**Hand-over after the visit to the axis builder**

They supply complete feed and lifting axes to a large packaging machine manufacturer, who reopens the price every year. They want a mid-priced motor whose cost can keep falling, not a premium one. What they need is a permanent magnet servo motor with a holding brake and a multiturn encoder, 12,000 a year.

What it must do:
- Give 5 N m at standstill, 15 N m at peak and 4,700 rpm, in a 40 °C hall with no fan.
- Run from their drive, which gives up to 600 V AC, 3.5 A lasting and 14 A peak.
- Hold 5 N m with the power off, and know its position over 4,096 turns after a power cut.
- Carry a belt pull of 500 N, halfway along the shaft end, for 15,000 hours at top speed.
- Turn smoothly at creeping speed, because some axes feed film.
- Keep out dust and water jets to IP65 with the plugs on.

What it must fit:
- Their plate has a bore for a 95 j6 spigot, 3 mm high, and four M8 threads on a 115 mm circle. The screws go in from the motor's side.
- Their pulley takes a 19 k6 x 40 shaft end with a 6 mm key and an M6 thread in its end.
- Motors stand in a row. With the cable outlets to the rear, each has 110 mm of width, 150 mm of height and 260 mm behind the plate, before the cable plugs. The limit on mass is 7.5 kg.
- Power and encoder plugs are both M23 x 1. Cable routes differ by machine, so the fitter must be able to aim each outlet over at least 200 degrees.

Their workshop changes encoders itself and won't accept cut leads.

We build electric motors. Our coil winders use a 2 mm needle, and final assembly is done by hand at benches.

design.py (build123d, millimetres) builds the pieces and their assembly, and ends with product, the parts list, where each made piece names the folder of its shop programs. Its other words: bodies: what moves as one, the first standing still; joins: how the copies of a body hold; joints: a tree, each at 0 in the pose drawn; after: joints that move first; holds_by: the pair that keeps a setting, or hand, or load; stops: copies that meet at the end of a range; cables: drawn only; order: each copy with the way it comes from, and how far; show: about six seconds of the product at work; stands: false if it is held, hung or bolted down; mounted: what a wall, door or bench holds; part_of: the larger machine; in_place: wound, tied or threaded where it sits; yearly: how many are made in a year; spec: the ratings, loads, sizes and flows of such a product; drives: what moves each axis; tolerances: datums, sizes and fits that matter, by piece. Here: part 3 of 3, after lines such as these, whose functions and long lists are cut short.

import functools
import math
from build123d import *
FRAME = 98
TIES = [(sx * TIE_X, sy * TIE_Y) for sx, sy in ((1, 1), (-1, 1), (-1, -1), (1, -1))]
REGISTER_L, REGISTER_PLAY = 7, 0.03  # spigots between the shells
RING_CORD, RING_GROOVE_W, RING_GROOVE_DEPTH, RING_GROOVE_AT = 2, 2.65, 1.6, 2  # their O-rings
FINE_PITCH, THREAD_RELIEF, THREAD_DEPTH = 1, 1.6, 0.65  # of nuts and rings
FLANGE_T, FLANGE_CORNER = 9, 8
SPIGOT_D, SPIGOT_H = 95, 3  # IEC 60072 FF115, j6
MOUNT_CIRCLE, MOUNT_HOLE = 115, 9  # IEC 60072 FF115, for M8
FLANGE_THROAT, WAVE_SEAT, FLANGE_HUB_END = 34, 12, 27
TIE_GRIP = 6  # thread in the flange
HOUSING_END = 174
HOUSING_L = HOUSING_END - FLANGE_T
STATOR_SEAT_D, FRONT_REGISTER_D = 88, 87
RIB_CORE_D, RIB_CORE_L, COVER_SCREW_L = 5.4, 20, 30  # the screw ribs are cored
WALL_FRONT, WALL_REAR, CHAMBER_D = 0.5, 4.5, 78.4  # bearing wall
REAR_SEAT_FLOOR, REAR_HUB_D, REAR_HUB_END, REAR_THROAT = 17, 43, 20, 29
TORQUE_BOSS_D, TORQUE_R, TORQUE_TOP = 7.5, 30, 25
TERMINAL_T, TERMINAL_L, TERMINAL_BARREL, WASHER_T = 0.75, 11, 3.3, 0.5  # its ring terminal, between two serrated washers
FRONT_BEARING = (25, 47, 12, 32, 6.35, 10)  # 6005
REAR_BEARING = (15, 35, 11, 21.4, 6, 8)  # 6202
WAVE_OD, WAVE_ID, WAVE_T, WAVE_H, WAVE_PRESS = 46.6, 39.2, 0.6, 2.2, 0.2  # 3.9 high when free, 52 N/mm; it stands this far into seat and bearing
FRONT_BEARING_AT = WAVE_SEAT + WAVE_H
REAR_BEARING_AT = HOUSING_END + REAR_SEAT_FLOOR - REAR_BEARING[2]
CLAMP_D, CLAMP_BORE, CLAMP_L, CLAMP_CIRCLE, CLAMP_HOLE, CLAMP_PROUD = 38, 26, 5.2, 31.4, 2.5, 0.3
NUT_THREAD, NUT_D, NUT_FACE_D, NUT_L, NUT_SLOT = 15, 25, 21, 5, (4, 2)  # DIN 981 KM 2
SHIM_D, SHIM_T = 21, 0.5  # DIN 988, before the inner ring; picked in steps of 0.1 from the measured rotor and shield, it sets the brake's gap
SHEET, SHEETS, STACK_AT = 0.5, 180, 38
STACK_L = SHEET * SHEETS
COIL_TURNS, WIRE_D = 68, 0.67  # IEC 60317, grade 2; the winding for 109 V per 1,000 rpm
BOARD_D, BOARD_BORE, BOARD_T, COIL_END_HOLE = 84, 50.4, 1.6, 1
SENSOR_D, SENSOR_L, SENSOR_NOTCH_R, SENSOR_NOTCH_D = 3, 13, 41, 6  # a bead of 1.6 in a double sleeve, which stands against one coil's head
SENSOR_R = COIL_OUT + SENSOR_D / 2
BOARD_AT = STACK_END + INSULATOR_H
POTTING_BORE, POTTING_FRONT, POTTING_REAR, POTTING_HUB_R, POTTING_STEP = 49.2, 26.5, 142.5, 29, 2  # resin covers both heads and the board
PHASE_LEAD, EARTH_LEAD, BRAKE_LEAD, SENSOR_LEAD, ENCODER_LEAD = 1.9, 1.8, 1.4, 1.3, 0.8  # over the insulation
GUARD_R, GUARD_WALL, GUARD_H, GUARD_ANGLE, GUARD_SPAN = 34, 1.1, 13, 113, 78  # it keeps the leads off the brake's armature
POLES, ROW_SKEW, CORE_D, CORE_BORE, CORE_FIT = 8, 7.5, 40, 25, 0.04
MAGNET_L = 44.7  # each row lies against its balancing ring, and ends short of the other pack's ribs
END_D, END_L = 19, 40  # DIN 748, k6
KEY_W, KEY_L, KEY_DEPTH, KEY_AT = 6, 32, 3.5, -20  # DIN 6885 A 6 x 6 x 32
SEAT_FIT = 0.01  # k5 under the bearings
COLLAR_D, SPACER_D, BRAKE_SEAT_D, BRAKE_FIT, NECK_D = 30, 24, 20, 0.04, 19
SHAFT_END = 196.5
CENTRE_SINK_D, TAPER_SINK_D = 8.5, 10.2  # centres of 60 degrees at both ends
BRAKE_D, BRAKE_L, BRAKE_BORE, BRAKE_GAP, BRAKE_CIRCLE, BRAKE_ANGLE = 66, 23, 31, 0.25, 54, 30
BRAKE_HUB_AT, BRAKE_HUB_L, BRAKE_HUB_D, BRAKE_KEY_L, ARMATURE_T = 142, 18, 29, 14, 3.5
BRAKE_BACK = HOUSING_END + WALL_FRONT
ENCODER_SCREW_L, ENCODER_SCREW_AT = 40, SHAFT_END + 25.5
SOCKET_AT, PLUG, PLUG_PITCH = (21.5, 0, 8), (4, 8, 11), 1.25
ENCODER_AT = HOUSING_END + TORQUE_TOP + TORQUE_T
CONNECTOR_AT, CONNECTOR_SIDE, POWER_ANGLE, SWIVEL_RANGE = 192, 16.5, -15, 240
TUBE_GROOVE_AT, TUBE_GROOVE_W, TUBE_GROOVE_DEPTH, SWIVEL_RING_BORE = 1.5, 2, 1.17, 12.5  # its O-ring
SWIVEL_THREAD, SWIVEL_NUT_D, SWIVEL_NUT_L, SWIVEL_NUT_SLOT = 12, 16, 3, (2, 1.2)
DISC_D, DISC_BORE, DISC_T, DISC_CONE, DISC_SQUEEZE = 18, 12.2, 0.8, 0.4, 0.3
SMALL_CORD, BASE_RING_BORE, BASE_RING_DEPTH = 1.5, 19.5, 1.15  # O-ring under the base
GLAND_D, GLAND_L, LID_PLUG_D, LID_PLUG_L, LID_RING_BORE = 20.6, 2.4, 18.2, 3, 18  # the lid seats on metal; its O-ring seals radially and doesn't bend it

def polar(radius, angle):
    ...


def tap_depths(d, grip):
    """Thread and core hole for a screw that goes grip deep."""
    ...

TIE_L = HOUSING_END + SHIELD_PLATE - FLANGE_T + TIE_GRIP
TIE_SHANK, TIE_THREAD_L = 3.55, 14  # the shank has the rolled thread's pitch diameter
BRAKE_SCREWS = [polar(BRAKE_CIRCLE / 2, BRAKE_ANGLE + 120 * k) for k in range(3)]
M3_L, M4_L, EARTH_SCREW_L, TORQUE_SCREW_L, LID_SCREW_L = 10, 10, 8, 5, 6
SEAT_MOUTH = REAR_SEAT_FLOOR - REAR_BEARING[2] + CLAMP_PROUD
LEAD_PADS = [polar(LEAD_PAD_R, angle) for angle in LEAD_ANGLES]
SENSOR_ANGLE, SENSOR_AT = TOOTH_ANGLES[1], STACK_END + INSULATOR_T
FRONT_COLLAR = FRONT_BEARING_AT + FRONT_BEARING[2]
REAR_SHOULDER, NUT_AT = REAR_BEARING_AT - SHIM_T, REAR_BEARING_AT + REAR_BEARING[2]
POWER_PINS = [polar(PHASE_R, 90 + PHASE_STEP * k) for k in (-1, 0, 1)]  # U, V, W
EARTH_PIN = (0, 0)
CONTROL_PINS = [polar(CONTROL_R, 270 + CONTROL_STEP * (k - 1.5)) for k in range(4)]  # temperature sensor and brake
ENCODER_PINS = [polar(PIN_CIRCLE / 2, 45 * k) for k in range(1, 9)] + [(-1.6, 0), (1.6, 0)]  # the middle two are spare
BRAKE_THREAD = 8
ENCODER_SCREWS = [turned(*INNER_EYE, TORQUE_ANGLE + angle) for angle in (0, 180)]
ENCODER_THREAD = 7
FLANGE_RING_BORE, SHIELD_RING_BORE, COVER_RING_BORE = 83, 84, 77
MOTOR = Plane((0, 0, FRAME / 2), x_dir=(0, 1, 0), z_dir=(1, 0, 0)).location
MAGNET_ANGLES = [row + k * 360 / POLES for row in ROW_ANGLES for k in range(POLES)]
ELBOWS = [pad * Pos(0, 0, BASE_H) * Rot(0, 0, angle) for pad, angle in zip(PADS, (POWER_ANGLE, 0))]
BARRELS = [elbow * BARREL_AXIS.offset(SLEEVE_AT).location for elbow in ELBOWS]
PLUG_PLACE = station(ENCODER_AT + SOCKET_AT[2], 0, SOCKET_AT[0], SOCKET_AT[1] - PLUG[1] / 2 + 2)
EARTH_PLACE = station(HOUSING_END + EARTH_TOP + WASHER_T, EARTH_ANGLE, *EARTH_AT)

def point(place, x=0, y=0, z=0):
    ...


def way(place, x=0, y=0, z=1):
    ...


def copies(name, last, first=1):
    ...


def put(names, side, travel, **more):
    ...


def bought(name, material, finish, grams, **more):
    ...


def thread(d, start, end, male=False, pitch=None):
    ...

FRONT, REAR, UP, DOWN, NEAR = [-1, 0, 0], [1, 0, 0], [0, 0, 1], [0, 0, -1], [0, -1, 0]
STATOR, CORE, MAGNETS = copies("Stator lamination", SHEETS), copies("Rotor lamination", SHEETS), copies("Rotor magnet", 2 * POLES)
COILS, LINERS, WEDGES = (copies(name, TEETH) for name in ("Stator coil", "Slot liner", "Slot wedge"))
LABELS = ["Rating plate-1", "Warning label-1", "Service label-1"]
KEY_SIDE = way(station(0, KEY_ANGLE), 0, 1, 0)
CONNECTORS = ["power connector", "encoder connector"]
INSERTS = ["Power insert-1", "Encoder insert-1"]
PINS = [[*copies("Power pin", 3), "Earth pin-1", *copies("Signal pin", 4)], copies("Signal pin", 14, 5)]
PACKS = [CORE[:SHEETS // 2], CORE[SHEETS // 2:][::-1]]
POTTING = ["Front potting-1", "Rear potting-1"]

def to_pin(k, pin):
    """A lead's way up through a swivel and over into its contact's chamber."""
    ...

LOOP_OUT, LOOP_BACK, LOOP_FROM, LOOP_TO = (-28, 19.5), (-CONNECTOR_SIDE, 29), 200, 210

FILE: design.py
def service_loop(pin):
    """60 mm of slack beside the encoder: with it the leads are threaded before the shield is home, and the insert is loaded outside its sleeve."""
    a, b = 0.4 * pin[0], 0.4 * pin[1]
    across = Vector(LOOP_BACK) - Vector(LOOP_OUT)
    crest = (tuple(Vector(LOOP_OUT) + across / 2)[:2], LOOP_TO + across.length / 2, way(MOTOR, *across.normalized()))
    return [["frame", point(MOTOR, x + a, y + b, z), heading] for (x, y), z, heading in
            ((LOOP_OUT, LOOP_FROM, REAR), (LOOP_OUT, LOOP_TO, REAR), crest, (LOOP_BACK, LOOP_TO, FRONT), (LOOP_BACK, LOOP_FROM, FRONT))]


def lead(d, colour, start, window, pin):
    """From the motor's room through the shield's window to the power connector."""
    through = [["frame", point(MOTOR, *start), REAR]]
    if start[2] < POTTING_REAR:
        through.append(["frame", point(MOTOR, *start[:2], POTTING_REAR), REAR])
    if start[2] < BRAKE_BACK:
        halfway = (math.degrees(math.atan2(start[1], start[0])) + window[1]) / 2
        through.append(["frame", point(MOTOR, *polar(GUARD_R + GUARD_WALL + d / 2 + 0.8, halfway), BOARD_AT + BOARD_T + GUARD_H + 2), REAR])
        through.append(["frame", point(MOTOR, *polar(*window), HOUSING_END - REGISTER_L), REAR])
    through.append(["frame", point(MOTOR, *polar(*window), HOUSING_END + WALL_REAR + 1), REAR])
    return {"d": d, "finish": f"{colour} plastic", "through": [*through, *service_loop(pin), *to_pin(0, pin)]}


OVER_PLATE = (CONNECTOR_SIDE, 29.5, ENCODER_AT + 2)  # the encoder's wires pass above the torque plate


def encoder_wire(colour, pole, pin):
    x, y, z = OVER_PLATE
    return {"d": ENCODER_LEAD, "finish": f"{colour} plastic", "through": [
        ["frame", point(PLUG_PLACE, 0, PLUG[1], PLUG_PITCH * (pole - 3.5)), UP], ["frame", point(MOTOR, x + 0.4 * pin[0], y - 0.4 * pin[1], z), FRONT], *to_pin(1, pin)]}


def pack_steps(k):
    """The die stacks a row's sheets peg into pit; the balancing ring's holes take the last pegs."""
    side = (REAR, FRONT)[k]
    return {"group": f"rotor pack {k + 1}", "steps": [{"put": [PACKS[k][0]]}, *[put(sheet, side, 2) for sheet in PACKS[k][1:]]]}


def connector_steps(k):
    n, out = k + 1, way(BARRELS[k])
    return [
        {"group": f"foot {n}", "steps": [{"put": [f"Connector base-{n}"]}, put([f"Base O-ring-{n}", f"Lead sleeve-{n}"], DOWN, 30), put(f"Swivel O-ring-{n}", UP, 10)]},
        {"group": f"elbow {n}", "steps": [{"put": [f"Connector elbow-{n}"]}, put(f"Connector sleeve-{n}", out, 15)]},
        put(f"@foot {n}", UP, 25), put(copies("Base screw, thread lock", 4 * n, 4 * k + 1), UP, 15),
    ]


def elbow_steps(k):
    """The leads stand up through the open elbow while its nut is set; they then go out through the barrel, where their contacts are clipped into the insert."""
    n, out = k + 1, way(BARRELS[k])
    return [
        put(f"@elbow {n}", UP, 35), put(f"Swivel spring-{n}", UP, 30), put(f"Swivel nut, thread lock-{n}", UP, 30),
        {"group": f"contacts {n}", "steps": [{"put": [INSERTS[k]]}, put(PINS[k], [-v for v in out], 26)]}, put(f"@contacts {n}", out, 26),
        {"group": f"lid {n}", "steps": [{"put": [f"Connector lid-{n}"]}, put(f"Lid O-ring-{n}", DOWN, 5)]},
        put(f"@lid {n}", UP, 8), put(copies("Lid screw, thread lock", 2 * n, 2 * k + 1), UP, 10), put(f"Dust cap-{n}", out, 20),
    ]


BLACK = "#17181b paint"
BRAKE = "permanent magnet holding brake 5 N m, 24 V 0.56 A, bore 20"
ENCODER = "optical absolute multiturn encoder 36, 128 periods, 4096 turns, 7 to 12 V 60 mA"
SEAL = "rotary shaft seal 25 x 40 x 7, type A, FKM"
RESIN = "epoxy potting resin, mineral filled, class 180"
BEARING_GRADE = "steel, 2Z, clearance C3, grease for 160 C"  # the k5 seats and the warm rotor take up a normal clearance

product = {
    "name": "Permanent magnet servo motor with holding brake and multiturn encoder",
    "yearly": 12000,
    "part_of": "robot or machine tool axis",
    "stands": False,
    "mounted": ["Front flange-1"],
    "pieces": {
        "Front flange": {"folder": "front_flange", "material": "aluminium A380", "finish": "aluminium",
                         "threads": [thread(4, (x, y, FLANGE_T), (x, y, FLANGE_T - tap_depths(4, TIE_GRIP)[0])) for x, y in TIES]},
        "Housing": {"folder": "housing", "material": "aluminium 6063-T6", "finish": BLACK},
        "Rear shield": {"folder": "rear_shield", "material": "aluminium A380", "finish": BLACK,
                        "threads": [thread(CLAMP_D, (0, 0, WALL_FRONT), (0, 0, SEAT_MOUTH - THREAD_RELIEF), pitch=FINE_PITCH)]},
        "Bearing clamp, thread lock": {"folder": "bearing_clamp", "material": "free-cutting steel 11SMnPb30", "finish": "blackened steel",
                                       "threads": [thread(CLAMP_D, (0, 0, 0), (0, 0, CLAMP_L), True, FINE_PITCH)]},
        "Encoder cover": {"folder": "encoder_cover", "material": "aluminium A380", "finish": BLACK},
        "Tie bolt": {"folder": "tie_bolt", "material": "bolt steel 23MnB4", "finish": "blackened steel",  # class 10.9
                     "threads": [thread(4, (0, 0, TIE_THREAD_L - TIE_L), (0, 0, -TIE_L), True)]},
        "Rating plate": {"folder": "rating_plate", "material": "PET", "finish": "#c3cbdc plastic"},
        "Warning label": {"folder": "warning_label", "material": "PET", "finish": "#c9d1e0 plastic"},
        "Service label": {"folder": "service_label", "material": "PET", "finish": "#b9c0cf plastic"},
        "Stator lamination": {"folder": "stator_lamination", "material": "electrical steel M400-50A", "finish": "steel"},
        "End insulator": {"folder": "end_insulator", "material": "PPS-GF40", "finish": "#e4dcc4 plastic"},
        "Slot liner": {"folder": "slot_liner", "material": "PPSU", "finish": "#d9c38a plastic"},
        "Slot wedge": {"folder": "slot_wedge", "material": "PPSU", "finish": "#d9c38a plastic"},
        "Connection board": {"folder": "connection_board", "material": "FR4", "finish": "green"},
        "Lead guard": {"folder": "lead_guard", "material": "PPS-GF40", "finish": "#e4dcc4 plastic"},
        "Shaft": {"folder": "shaft", "material": "steel C45", "finish": "bright steel"},
        "Rotor lamination": {"folder": "rotor_lamination", "material": "electrical steel M400-50A", "finish": "steel"},
        "Balancing ring": {"folder": "balancing_ring", "material": "brass C260", "finish": "brass"},
        "Shaft cap": {"folder": "shaft_cap", "material": "TPE", "finish": "#cc1a17 plastic"},
        "Torque plate": {"folder": "torque_plate", "material": "stainless spring steel 301", "finish": "stainless steel"},
        "Connector base": {"folder": "connector_base", "material": "aluminium A380", "finish": BLACK},  # zinc would creep under the swivel's spring
        "Lead sleeve": {"folder": "lead_sleeve", "material": "silicone", "finish": "#8b8f94 rubber"},
        "Connector elbow": {"folder": "connector_elbow", "material": "zinc", "finish": BLACK},
        "Connector lid": {"folder": "connector_lid", "material": "zinc", "finish": BLACK},
        "Connector sleeve": {"folder": "connector_sleeve", "material": "brass C360", "finish": "nickel"},
        "Dust cap": {"folder": "dust_cap", "material": "LDPE", "finish": "#24262a plastic"},
        "Stator coil": bought(f"enamelled copper winding wire {WIRE_D}, class 155, {COIL_TURNS} turns", "copper", "copper", 50),
        "Front potting": bought(RESIN, "epoxy resin", "#3a2f2a plastic", 37),
        "Rear potting": bought(RESIN, "epoxy resin", "#3a2f2a plastic", 54),
        "Rotor magnet": bought(f"NdFeB magnet segment N38SH, 15 x 3.5 x {MAGNET_L}", "NdFeB", "nickel", 13.8),
        "Rotor bandage": bought("glass banding tape with epoxy, 0.15 x 20", "glass fibre and epoxy", "#33352e plastic", 8),
        "Temperature sensor": bought("temperature sensor KTY84-130, double sleeve, reinforced insulation, 5 kV", "glass in polyimide and PTFE sleeves", "#b5701c plastic", 0.2),
        "Brake magnet": bought(BRAKE, "steel", "zinc steel", 480, threads=[thread(4, (x, y, 0), (x, y, -BRAKE_THREAD)) for x, y in BRAKE_SCREWS]),
        "Brake hub": bought(BRAKE, "steel", "blackened steel", 180),
        "Encoder body": bought(ENCODER, "aluminium", "aluminium", 55, threads=[thread(2.5, (x, y, 0), (x, y, ENCODER_THREAD)) for x, y in ENCODER_SCREWS]),
        "Encoder shaft": bought(ENCODER, "stainless steel", "stainless steel", 20),
        "Encoder plug": bought("keyed crimp plug, 8 poles, 1.25 pitch", "PA66", "blue plastic", 0.5),
        "Power insert": bought("M23 power contact insert, 3 + earth + 4 poles, 630 V", "PA66 V0", "#d96a1e plastic", 5),
        "Encoder insert": bought("M23 signal contact insert, 10 poles, 160 V", "PA66 V0", "#2f7d46 plastic", 4),
        "Power pin": bought("crimp pin contact 2 mm, 20 A", "brass", "gold", 0.68),
        "Earth pin": bought("crimp pin contact 2 mm, 20 A, leading", "brass", "gold", 0.74),
        "Signal pin": bought("crimp pin contact 1 mm, 7 A", "brass", "gold", 0.22),
        "Earth terminal": bought("crimp ring terminal M4, bare, 0.5-1.5 mm2", "copper, tinned", "tin", 0.56),
        "Earth washer": bought("serrated lock washer DIN 6798 A 4.3", "spring steel", "zinc steel", 0.13),
        "Brake shim": bought(f"shim ring {REAR_BEARING[0]} x {SHIM_D} x {SHIM_T}, steel, DIN 988", "steel", "bright steel", 0.66),
        "Front bearing inner ring": {"bought": "BEARING 6005", "material": BEARING_GRADE},
        "Front bearing outer ring": {"bought": "BEARING 6005", "material": BEARING_GRADE},
        "Rear bearing inner ring": {"bought": "BEARING 6202", "material": BEARING_GRADE},
        "Rear bearing outer ring": {"bought": "BEARING 6202", "material": BEARING_GRADE},
        "Wave spring": bought("wave spring washer for a bearing seat of 47, 46.6 x 39.2 x 0.6, 90 N", "spring steel", "bright steel", 2.3, flexible=True),
        "Bearing nut, thread lock": bought("slotted bearing lock nut DIN 981 KM 2, M15x1", "steel", "bright steel", 10, threads=[thread(NUT_THREAD, (0, 0, 0), (0, 0, NUT_L), pitch=FINE_PITCH)]),
        "Swivel spring": bought(f"disc spring {DISC_D} x {DISC_BORE} x {DISC_T}, 870 N", "stainless spring steel", "stainless steel", 0.86, flexible=True),
        "Swivel nut, thread lock": bought("slotted round panel nut M12x1, 16 wide, 3 thick, brass", "brass", "nickel", 2.42,
                                          threads=[thread(SWIVEL_THREAD, (0, 0, 0), (0, 0, SWIVEL_NUT_L), pitch=FINE_PITCH)]),
        "Shaft key": bought("parallel key DIN6885 A 6 x 6 x 32, steel C45", "steel C45", "bright steel", 8.7),

        "Brake key": bought("parallel key DIN6885 A 6 x 6 x 14, steel C45", "steel C45", "bright steel", 3.6),
        "Shaft seal": bought(SEAL, "rubber FKM", "#6b3a33 rubber", 7),
        "Seal case": bought(SEAL, "stainless steel", "stainless steel", 2.5),
        "Flange O-ring": {"bought": f"ORING {FLANGE_RING_BORE}x{RING_CORD}", "material": "rubber FKM"},
        "Shield O-ring": {"bought": f"ORING {SHIELD_RING_BORE}x{RING_CORD}", "material": "rubber FKM"},
        "Cover O-ring": {"bought": f"ORING {COVER_RING_BORE}x{RING_CORD}", "material": "rubber FKM"},
        "Base O-ring": {"bought": f"ORING {BASE_RING_BORE}x{SMALL_CORD}", "material": "rubber FKM"},
        "Swivel O-ring": {"bought": f"ORING {SWIVEL_RING_BORE}x{SMALL_CORD}", "material": "rubber FKM"},
        "Lid O-ring": {"bought": f"ORING {LID_RING_BORE}x{SMALL_CORD}", "material": "rubber FKM"},
        **{name: {"bought": f"ISO7380 M3x{length}", "finish": "blackened steel"}
           for name, length in (("Base screw, thread lock", M3_L), ("Torque plate screw, thread lock", TORQUE_SCREW_L), ("Cover screw", COVER_SCREW_L))},
        **{name: {"bought": f"ISO7380 M2.5x{LID_SCREW_L}", "finish": "blackened steel"} for name in ("Lid screw, thread lock", "Encoder body screw, thread lock")},
        "Brake screw, thread lock": {"bought": f"ISO4762 M4x{M4_L}"},
        "Earth screw": {"bought": f"ISO7380 M4x{EARTH_SCREW_L}", "finish": "zinc steel"},
        "Encoder screw, thread lock": {"bought": f"ISO4762 M4x{ENCODER_SCREW_L}"},
    },
    "bodies": {
        "frame": ["Front flange-1"],
        "rotor": ["Shaft-1", "Shaft key-1", "Shaft cap-1", *CORE, *MAGNETS, *copies("Balancing ring", 2), "Rotor bandage-1", "Brake shim-1", "Brake key-1", "Brake hub-1",
                  "Front bearing inner ring-1", "Rear bearing inner ring-1", "Bearing nut, thread lock-1", "Encoder shaft-1", "Encoder screw, thread lock-1"],
        **{body: [*[f"{name}-{k + 1}" for name in ("Connector elbow", "Connector lid", "Lid O-ring", "Connector sleeve", "Dust cap")],
                  *copies("Lid screw, thread lock", 2 * k + 2, 2 * k + 1), INSERTS[k], *PINS[k]] for k, body in enumerate(CONNECTORS)},
    },
    "joins": [
        *[[a, b, "weld"] for a, b in zip(STATOR, STATOR[1:])],  # laser seams in the four notches
        *[[sheet, "Housing-1", "press"] for sheet in STATOR],  # shrunk
        *[[resin, piece, "glue"] for resin, n in zip(POTTING, (1, 2)) for piece in ("Housing-1", f"End insulator-{n}")],
        ["Rear potting-1", "Connection board-1", "glue"],
        # the potting resin bonds every piece of the wound stator to all that it touches
        ["End insulator-1", STATOR[0], "glue"], ["End insulator-2", STATOR[-1], "glue"],
        *[[liner, coil, "glue"] for liner, coil in zip(LINERS, COILS)],
        *[[wedge, liner, "glue"] for wedge, liner in zip(WEDGES, LINERS)],
        *[[coil, "End insulator-2", "glue"] for coil in COILS],
        ["Temperature sensor-1", COILS[1], "glue"], ["Lead guard-1", "Connection board-1", "glue"],
        *[[coil, "Connection board-1", "solder"] for coil in COILS],
        *[[a, b, "press"] for pack in PACKS for a, b in zip(pack, pack[1:])],  # peg in pit
        *[[piece, "Shaft-1", "press"] for piece in (*CORE, *copies("Balancing ring", 2), "Front bearing inner ring-1", "Rear bearing inner ring-1", "Brake hub-1",
                                                     "Shaft key-1", "Brake key-1", "Shaft cap-1")],
        # the same epoxy also bonds each magnet to the 90 sheets under it
        *[[magnet, piece, "glue"] for k, magnet in enumerate(MAGNETS) for piece in (f"Balancing ring-{k // POLES + 1}", "Rotor bandage-1")],
        *[["Rotor bandage-1", ring, "glue"] for ring in copies("Balancing ring", 2)],
        ["Shaft seal-1", "Front flange-1", "press"],
        ["Encoder plug-1", "Encoder body-1", "press"],  # it latches in its socket
        *[[label, "Housing-1", "glue"] for label in LABELS],
        *[[piece, f"Connector sleeve-{k + 1}", "press"] for k in range(2) for piece in (f"Connector elbow-{k + 1}", INSERTS[k])],  # the sleeve's knurl is set in sealant
        *[[INSERTS[k], f"Connector sleeve-{k + 1}", "snap"] for k in range(2)],
        *[[f"Lead sleeve-{n}", f"Connector base-{n}", "snap"] for n in (1, 2)],
        *[[f"Dust cap-{n}", f"Connector sleeve-{n}", "snap"] for n in (1, 2)],  # for transport: they pull off by hand
        *[[pin, INSERTS[k], "press"] for k in range(2) for pin in PINS[k]],  # they are crimped on their leads and clip in
    ],
    "joints": [
        {"name": "shaft", "type": "hinge", "on": "frame", "moves": "rotor", "at": point(MOTOR), "axis": REAR},
        {"name": "power swivel", "type": "hinge", "on": "frame", "moves": CONNECTORS[0], "at": point(ELBOWS[0]), "axis": UP,
         "range": [-90 - SWIVEL_RANGE / 2 - POWER_ANGLE, -90 + SWIVEL_RANGE / 2 - POWER_ANGLE], "after": {"encoder swivel": 90}, "holds_by": ["Swivel spring-1", "Connector elbow-1"]},
        {"name": "encoder swivel", "type": "hinge", "on": "frame", "moves": CONNECTORS[1], "at": point(ELBOWS[1]), "axis": UP,
         "range": [90 - SWIVEL_RANGE / 2, 90 + SWIVEL_RANGE / 2], "after": {"power swivel": -75}, "holds_by": ["Swivel spring-2", "Connector elbow-2"]},
    ],
    "stops": [{"joint": joint, "at": middle + side * SWIVEL_RANGE / 2, "between": [f"Connector elbow-{n}", f"Connector base-{n}"]}
              for n, joint, middle in ((1, "power swivel", -90 - POWER_ANGLE), (2, "encoder swivel", 90)) for side in (-1, 1)],
    "drives": [{"joint": "shaft", "by": ["Stator coil-1", "Rotor magnet-1"], "rated": 5, "peak": 15, "speed": 4700 * 6, "brake": True}],
    # Supply rails, all from the drive in its cabinet, which also holds the fuses, the overload protection and the stop circuit:
    #   motor, up to 600 V AC, 3.1 A lasting and 12.4 A peak: three power pins, three leads of 1 mm2, connection board, four coils a phase in star
    #   earth: the leading earth pin, a lead of 1 mm2, ring terminal on a bare boss of the rear shield
    #   shells and cable screens: from each sleeve through its knurl, the spring-loaded swivel and the base's screws to the shield, all on bare metal
    #   brake, 24 V DC, 0.56 A, from the drive's brake output, which has the freewheel path: two signal pins, double-insulated leads of 0.35 mm2
    #   temperature sensor, 2 mA from the drive's sensor input: two signal pins, double-insulated leads of 0.14 mm2
    #   encoder, 7 to 12 V DC, 60 mA, with sine, cosine and data pairs, from the drive's encoder input: eight wires of 0.14 mm2
    "cables": [
        *[lead(PHASE_LEAD, colour, (*pad, BOARD_AT + BOARD_T), (35.2, angle), pin)
          for colour, pad, angle, pin in zip(("black", "brown", "grey"), LEAD_PADS, (110, 115, 130), POWER_PINS)],
        *[lead(SENSOR_LEAD, "white", (*polar(SENSOR_R + side, SENSOR_ANGLE), SENSOR_AT + SENSOR_L), (35.2, angle), pin)
          for side, angle, pin in zip((-0.7, 0.7), (120, 124), CONTROL_PINS[:2])],
        *[lead(BRAKE_LEAD, colour, (*polar(31, angle), BRAKE_BACK), (31, angle), pin) for colour, angle, pin in zip(("red", "blue"), (116, 123), CONTROL_PINS[2:])],
        {"d": EARTH_LEAD, "finish": "green plastic", "through": [  # green and yellow
            ["frame", point(EARTH_PLACE, TERMINAL_L, 0, TERMINAL_BARREL / 2), way(EARTH_PLACE, 1, 0, 0)],
            ["frame", point(MOTOR, -REAR_HUB_D / 2, 8, HOUSING_END + REAR_HUB_END + 2), UP], *service_loop(EARTH_PIN)[1:], *to_pin(0, EARTH_PIN)]},
        *[encoder_wire(colour, k, ENCODER_PINS[pin])
          for k, (colour, pin) in enumerate(zip(("red", "blue", "white", "brown", "pink", "black", "grey", "green"), (1, 0, 2, 7, 3, 6, 4, 5)))],  # twisted in pairs
    ],
    "order": [  # each lead has its contact crimped on at the bench; the contacts pass window and swivel one by one, and unclip from the insert for service
        {"group": "stator", "steps": [
            {"put": [STATOR[0]]}, *[put(sheet, REAR, 2) for sheet in STATOR[1:]],  # the die stacks them on a mandrel, on which they are welded
            put("End insulator-1", FRONT, 12), put("End insulator-2", REAR, 12), put(LINERS, REAR, 105),
            {"put": COILS, "in_place": "wound"}, put(WEDGES, REAR, 115), put("Temperature sensor-1", REAR, 20), put("Connection board-1", REAR, 6),
            put("Lead guard-1", REAR, 6)]},
        {"group": "rear shield", "steps": [
            {"put": ["Rear shield-1"]}, put(["Rear bearing inner ring-1", "Rear bearing outer ring-1"], FRONT, 25), put("Bearing clamp, thread lock-1", FRONT, 15),
            put("Brake magnet-1", FRONT, 12), put(copies("Brake screw, thread lock", 3), REAR, 55), put("Shield O-ring-1", FRONT, 35)]},
        pack_steps(0), pack_steps(1),
        {"group": "rotor", "steps": [  # the brake's gap lies open to a feeler gauge all round before this group goes into the housing
            {"put": ["Shaft-1"]}, put("Balancing ring-1", REAR, 165), put("@rotor pack 1", REAR, 165), put("@rotor pack 2", REAR, 120), put("Balancing ring-2", REAR, 70),
            *[put(magnet, way(MOTOR, *polar(1, angle), 0), 10) for magnet, angle in zip(MAGNETS, MAGNET_ANGLES)],
            {"put": ["Rotor bandage-1"], "in_place": "wound"},
            put(["Front bearing inner ring-1", "Front bearing outer ring-1"], FRONT, 70), put("Brake key-1", KEY_SIDE, 10), put("Brake hub-1", REAR, 58),
            put("Brake shim-1", REAR, 20), put("@rear shield", REAR, 48), put("Bearing nut, thread lock-1", REAR, 35)]},
        {"group": "flange", "steps": [{"put": ["Front flange-1"]}, put("Flange O-ring-1", REAR, 20), put("Wave spring-1", REAR, 20)]},
        {"group": "seal", "steps": [{"put": ["Shaft seal-1", "Seal case-1"]}]},
        {"group": "encoder", "steps": [{"put": ["Encoder body-1", "Encoder shaft-1"]}, put("Torque plate-1", FRONT, 15), put(copies("Encoder body screw, thread lock", 2), FRONT, 12)]},
        {"group": "cover", "steps": [{"put": ["Encoder cover-1"]}, put("Cover O-ring-1", FRONT, 8)]},
        {"put": ["Housing-1"]}, put("@stator", REAR, 150), {"put": POTTING, "in_place": "poured"},
        put("@flange", FRONT, 25), put("@rotor", REAR, 220), put(copies("Tie bolt", 4), REAR, 180), put("@seal", FRONT, 55),
        put("Earth washer-1", REAR, 35), put("Earth terminal-1", REAR, 35), put("Earth washer-2", REAR, 35), put("Earth screw-1", REAR, 45),
        put("@encoder", REAR, 40), put("Encoder screw, thread lock-1", REAR, 50), put(copies("Torque plate screw, thread lock", 2), REAR, 45),
        *connector_steps(0), *connector_steps(1), *elbow_steps(0), *elbow_steps(1),
        {"put": ["Encoder plug-1"], "path": [[0, 0, 7], [30, 0, 0]]},
        put("@cover", REAR, 15), put(copies("Cover screw", 4), REAR, 40),
        put(LABELS, NEAR, 5), put("Shaft key-1", KEY_SIDE, 10), put("Shaft cap-1", FRONT, 42),
    ],
    "show": [
        {"move": {"power swivel": -75, "encoder swivel": 130}, "seconds": 1.2},
        {"move": {"shaft": 1080}, "seconds": 2, "steady": True},
        {"move": {"shaft": 720}, "seconds": 0.8},
        {"move": {"shaft": 0}, "seconds": 1.2},
        {"move": {"power swivel": 0, "encoder swivel": 0}, "seconds": 1},
    ],
    "tolerances": {
        "Front flange": {"general": "ISO 2768-mK", "datums": [[SPIGOT_D / 2 + 1, 0, 0], [SPIGOT_D / 2, 0, -1]], "features": [
            {"at": [SPIGOT_D / 2, 0, -1], "size": [-0.009, 0.013]},  # j6
            {"at": [FRONT_BEARING[1] / 2, 0, FRONT_COLLAR - 5], "size": "H7", "position": 0.04, "ra": 1.6},
            {"at": [*polar(MOUNT_CIRCLE / 2 - MOUNT_HOLE, 45), FLANGE_T], "place": 0.03}, {"at": [WAVE_ID / 2, 0, WAVE_SEAT], "place": 0.03}]},
        "Housing": {"general": "ISO 2768-mK", "datums": [[FRAME / 2 - 2, 0, HOUSING_L], [STATOR_SEAT_D / 2, 0, HOUSING_L / 2]], "features": [
            {"at": [STATOR_SEAT_D / 2, 0, HOUSING_L / 2], "size": "H6", "ra": 1.6},
            {"at": [FRONT_REGISTER_D / 2, 0, REGISTER_L], "size": "H7", "position": 0.03, "ra": 1.6}, {"at": [FRAME / 2 - 2, 0, 0], "place": 0.05}]},
        "Rear shield": {"general": "ISO 2768-mK", "datums": [[-FRAME / 2 + 2, 0, 0], [(STATOR_SEAT_D - REGISTER_PLAY) / 2, 0, -1]], "features": [
            {"at": [REAR_BEARING[1] / 2, 0, REAR_SEAT_FLOOR - 5], "size": "H6", "position": 0.02, "ra": 1.6},
            {"at": [REAR_BEARING[1] / 2 - 1.5, 0, REAR_SEAT_FLOOR], "place": 0.03}, {"at": [BRAKE_CIRCLE / 2, 0, WALL_FRONT], "place": 0.03},
            {"at": [TORQUE_R + 3, 0, TORQUE_TOP], "place": 0.1}]},
        "Shaft": {"general": "ISO 2768-mK", "datums": [[NECK_D / 2 - 0.8, 0, REAR_SHOULDER], [(REAR_BEARING[0] + SEAT_FIT) / 2, 0, REAR_BEARING_AT + 5]], "features": [
            {"at": [END_D / 2, 0, KEY_AT], "size": [0, 0.015], "ra": 0.8},
            {"at": [(FRONT_BEARING[0] + SEAT_FIT) / 2, 0, FRONT_BEARING_AT + 5], "size": [-0.008, 0.001], "ra": 0.4},  # k5
            {"at": [(REAR_BEARING[0] + SEAT_FIT) / 2, 0, REAR_BEARING_AT + 5], "size": [-0.008, 0], "ra": 0.4},  # k5
            {"at": [(CORE_BORE + CORE_FIT) / 2, 0, STACK_AT + STACK_L / 2], "size": "js6"},
            {"at": [(BRAKE_SEAT_D + BRAKE_FIT) / 2, 0, BRAKE_HUB_AT + BRAKE_HUB_L / 2], "size": "js6"},
            {"at": [COLLAR_D / 2 - 1, 0, FRONT_COLLAR], "place": 0.05}, {"at": [SPACER_D / 2 - 0.8, 0, BRAKE_HUB_AT], "place": 0.03},
            {"at": [TAPER_SINK_D / 2 + 0.8, 0, SHAFT_END], "place": 0.1}]},
    },
    "spec": {
        "grams": 6250, "volts": 600, "ip": 65, "rpm": 4700, "size": [None, FRAME, 134.5],  # the height is without the dust caps, the IP number with both plugs on
        "mates": [["Front flange-1", f"PCD {MOUNT_CIRCLE}"], ["Shaft-1", "M6"], ["Connector sleeve-1", "M23x1"], ["Connector sleeve-2", "M23x1"]],
        "loads": [{"joint": "shaft", "newton_metres": 15}, {"on": "Shaft-1", "newtons": 500, "way": DOWN, "at": point(MOTOR, z=KEY_AT)}],  # a pulley's pull
    },
}
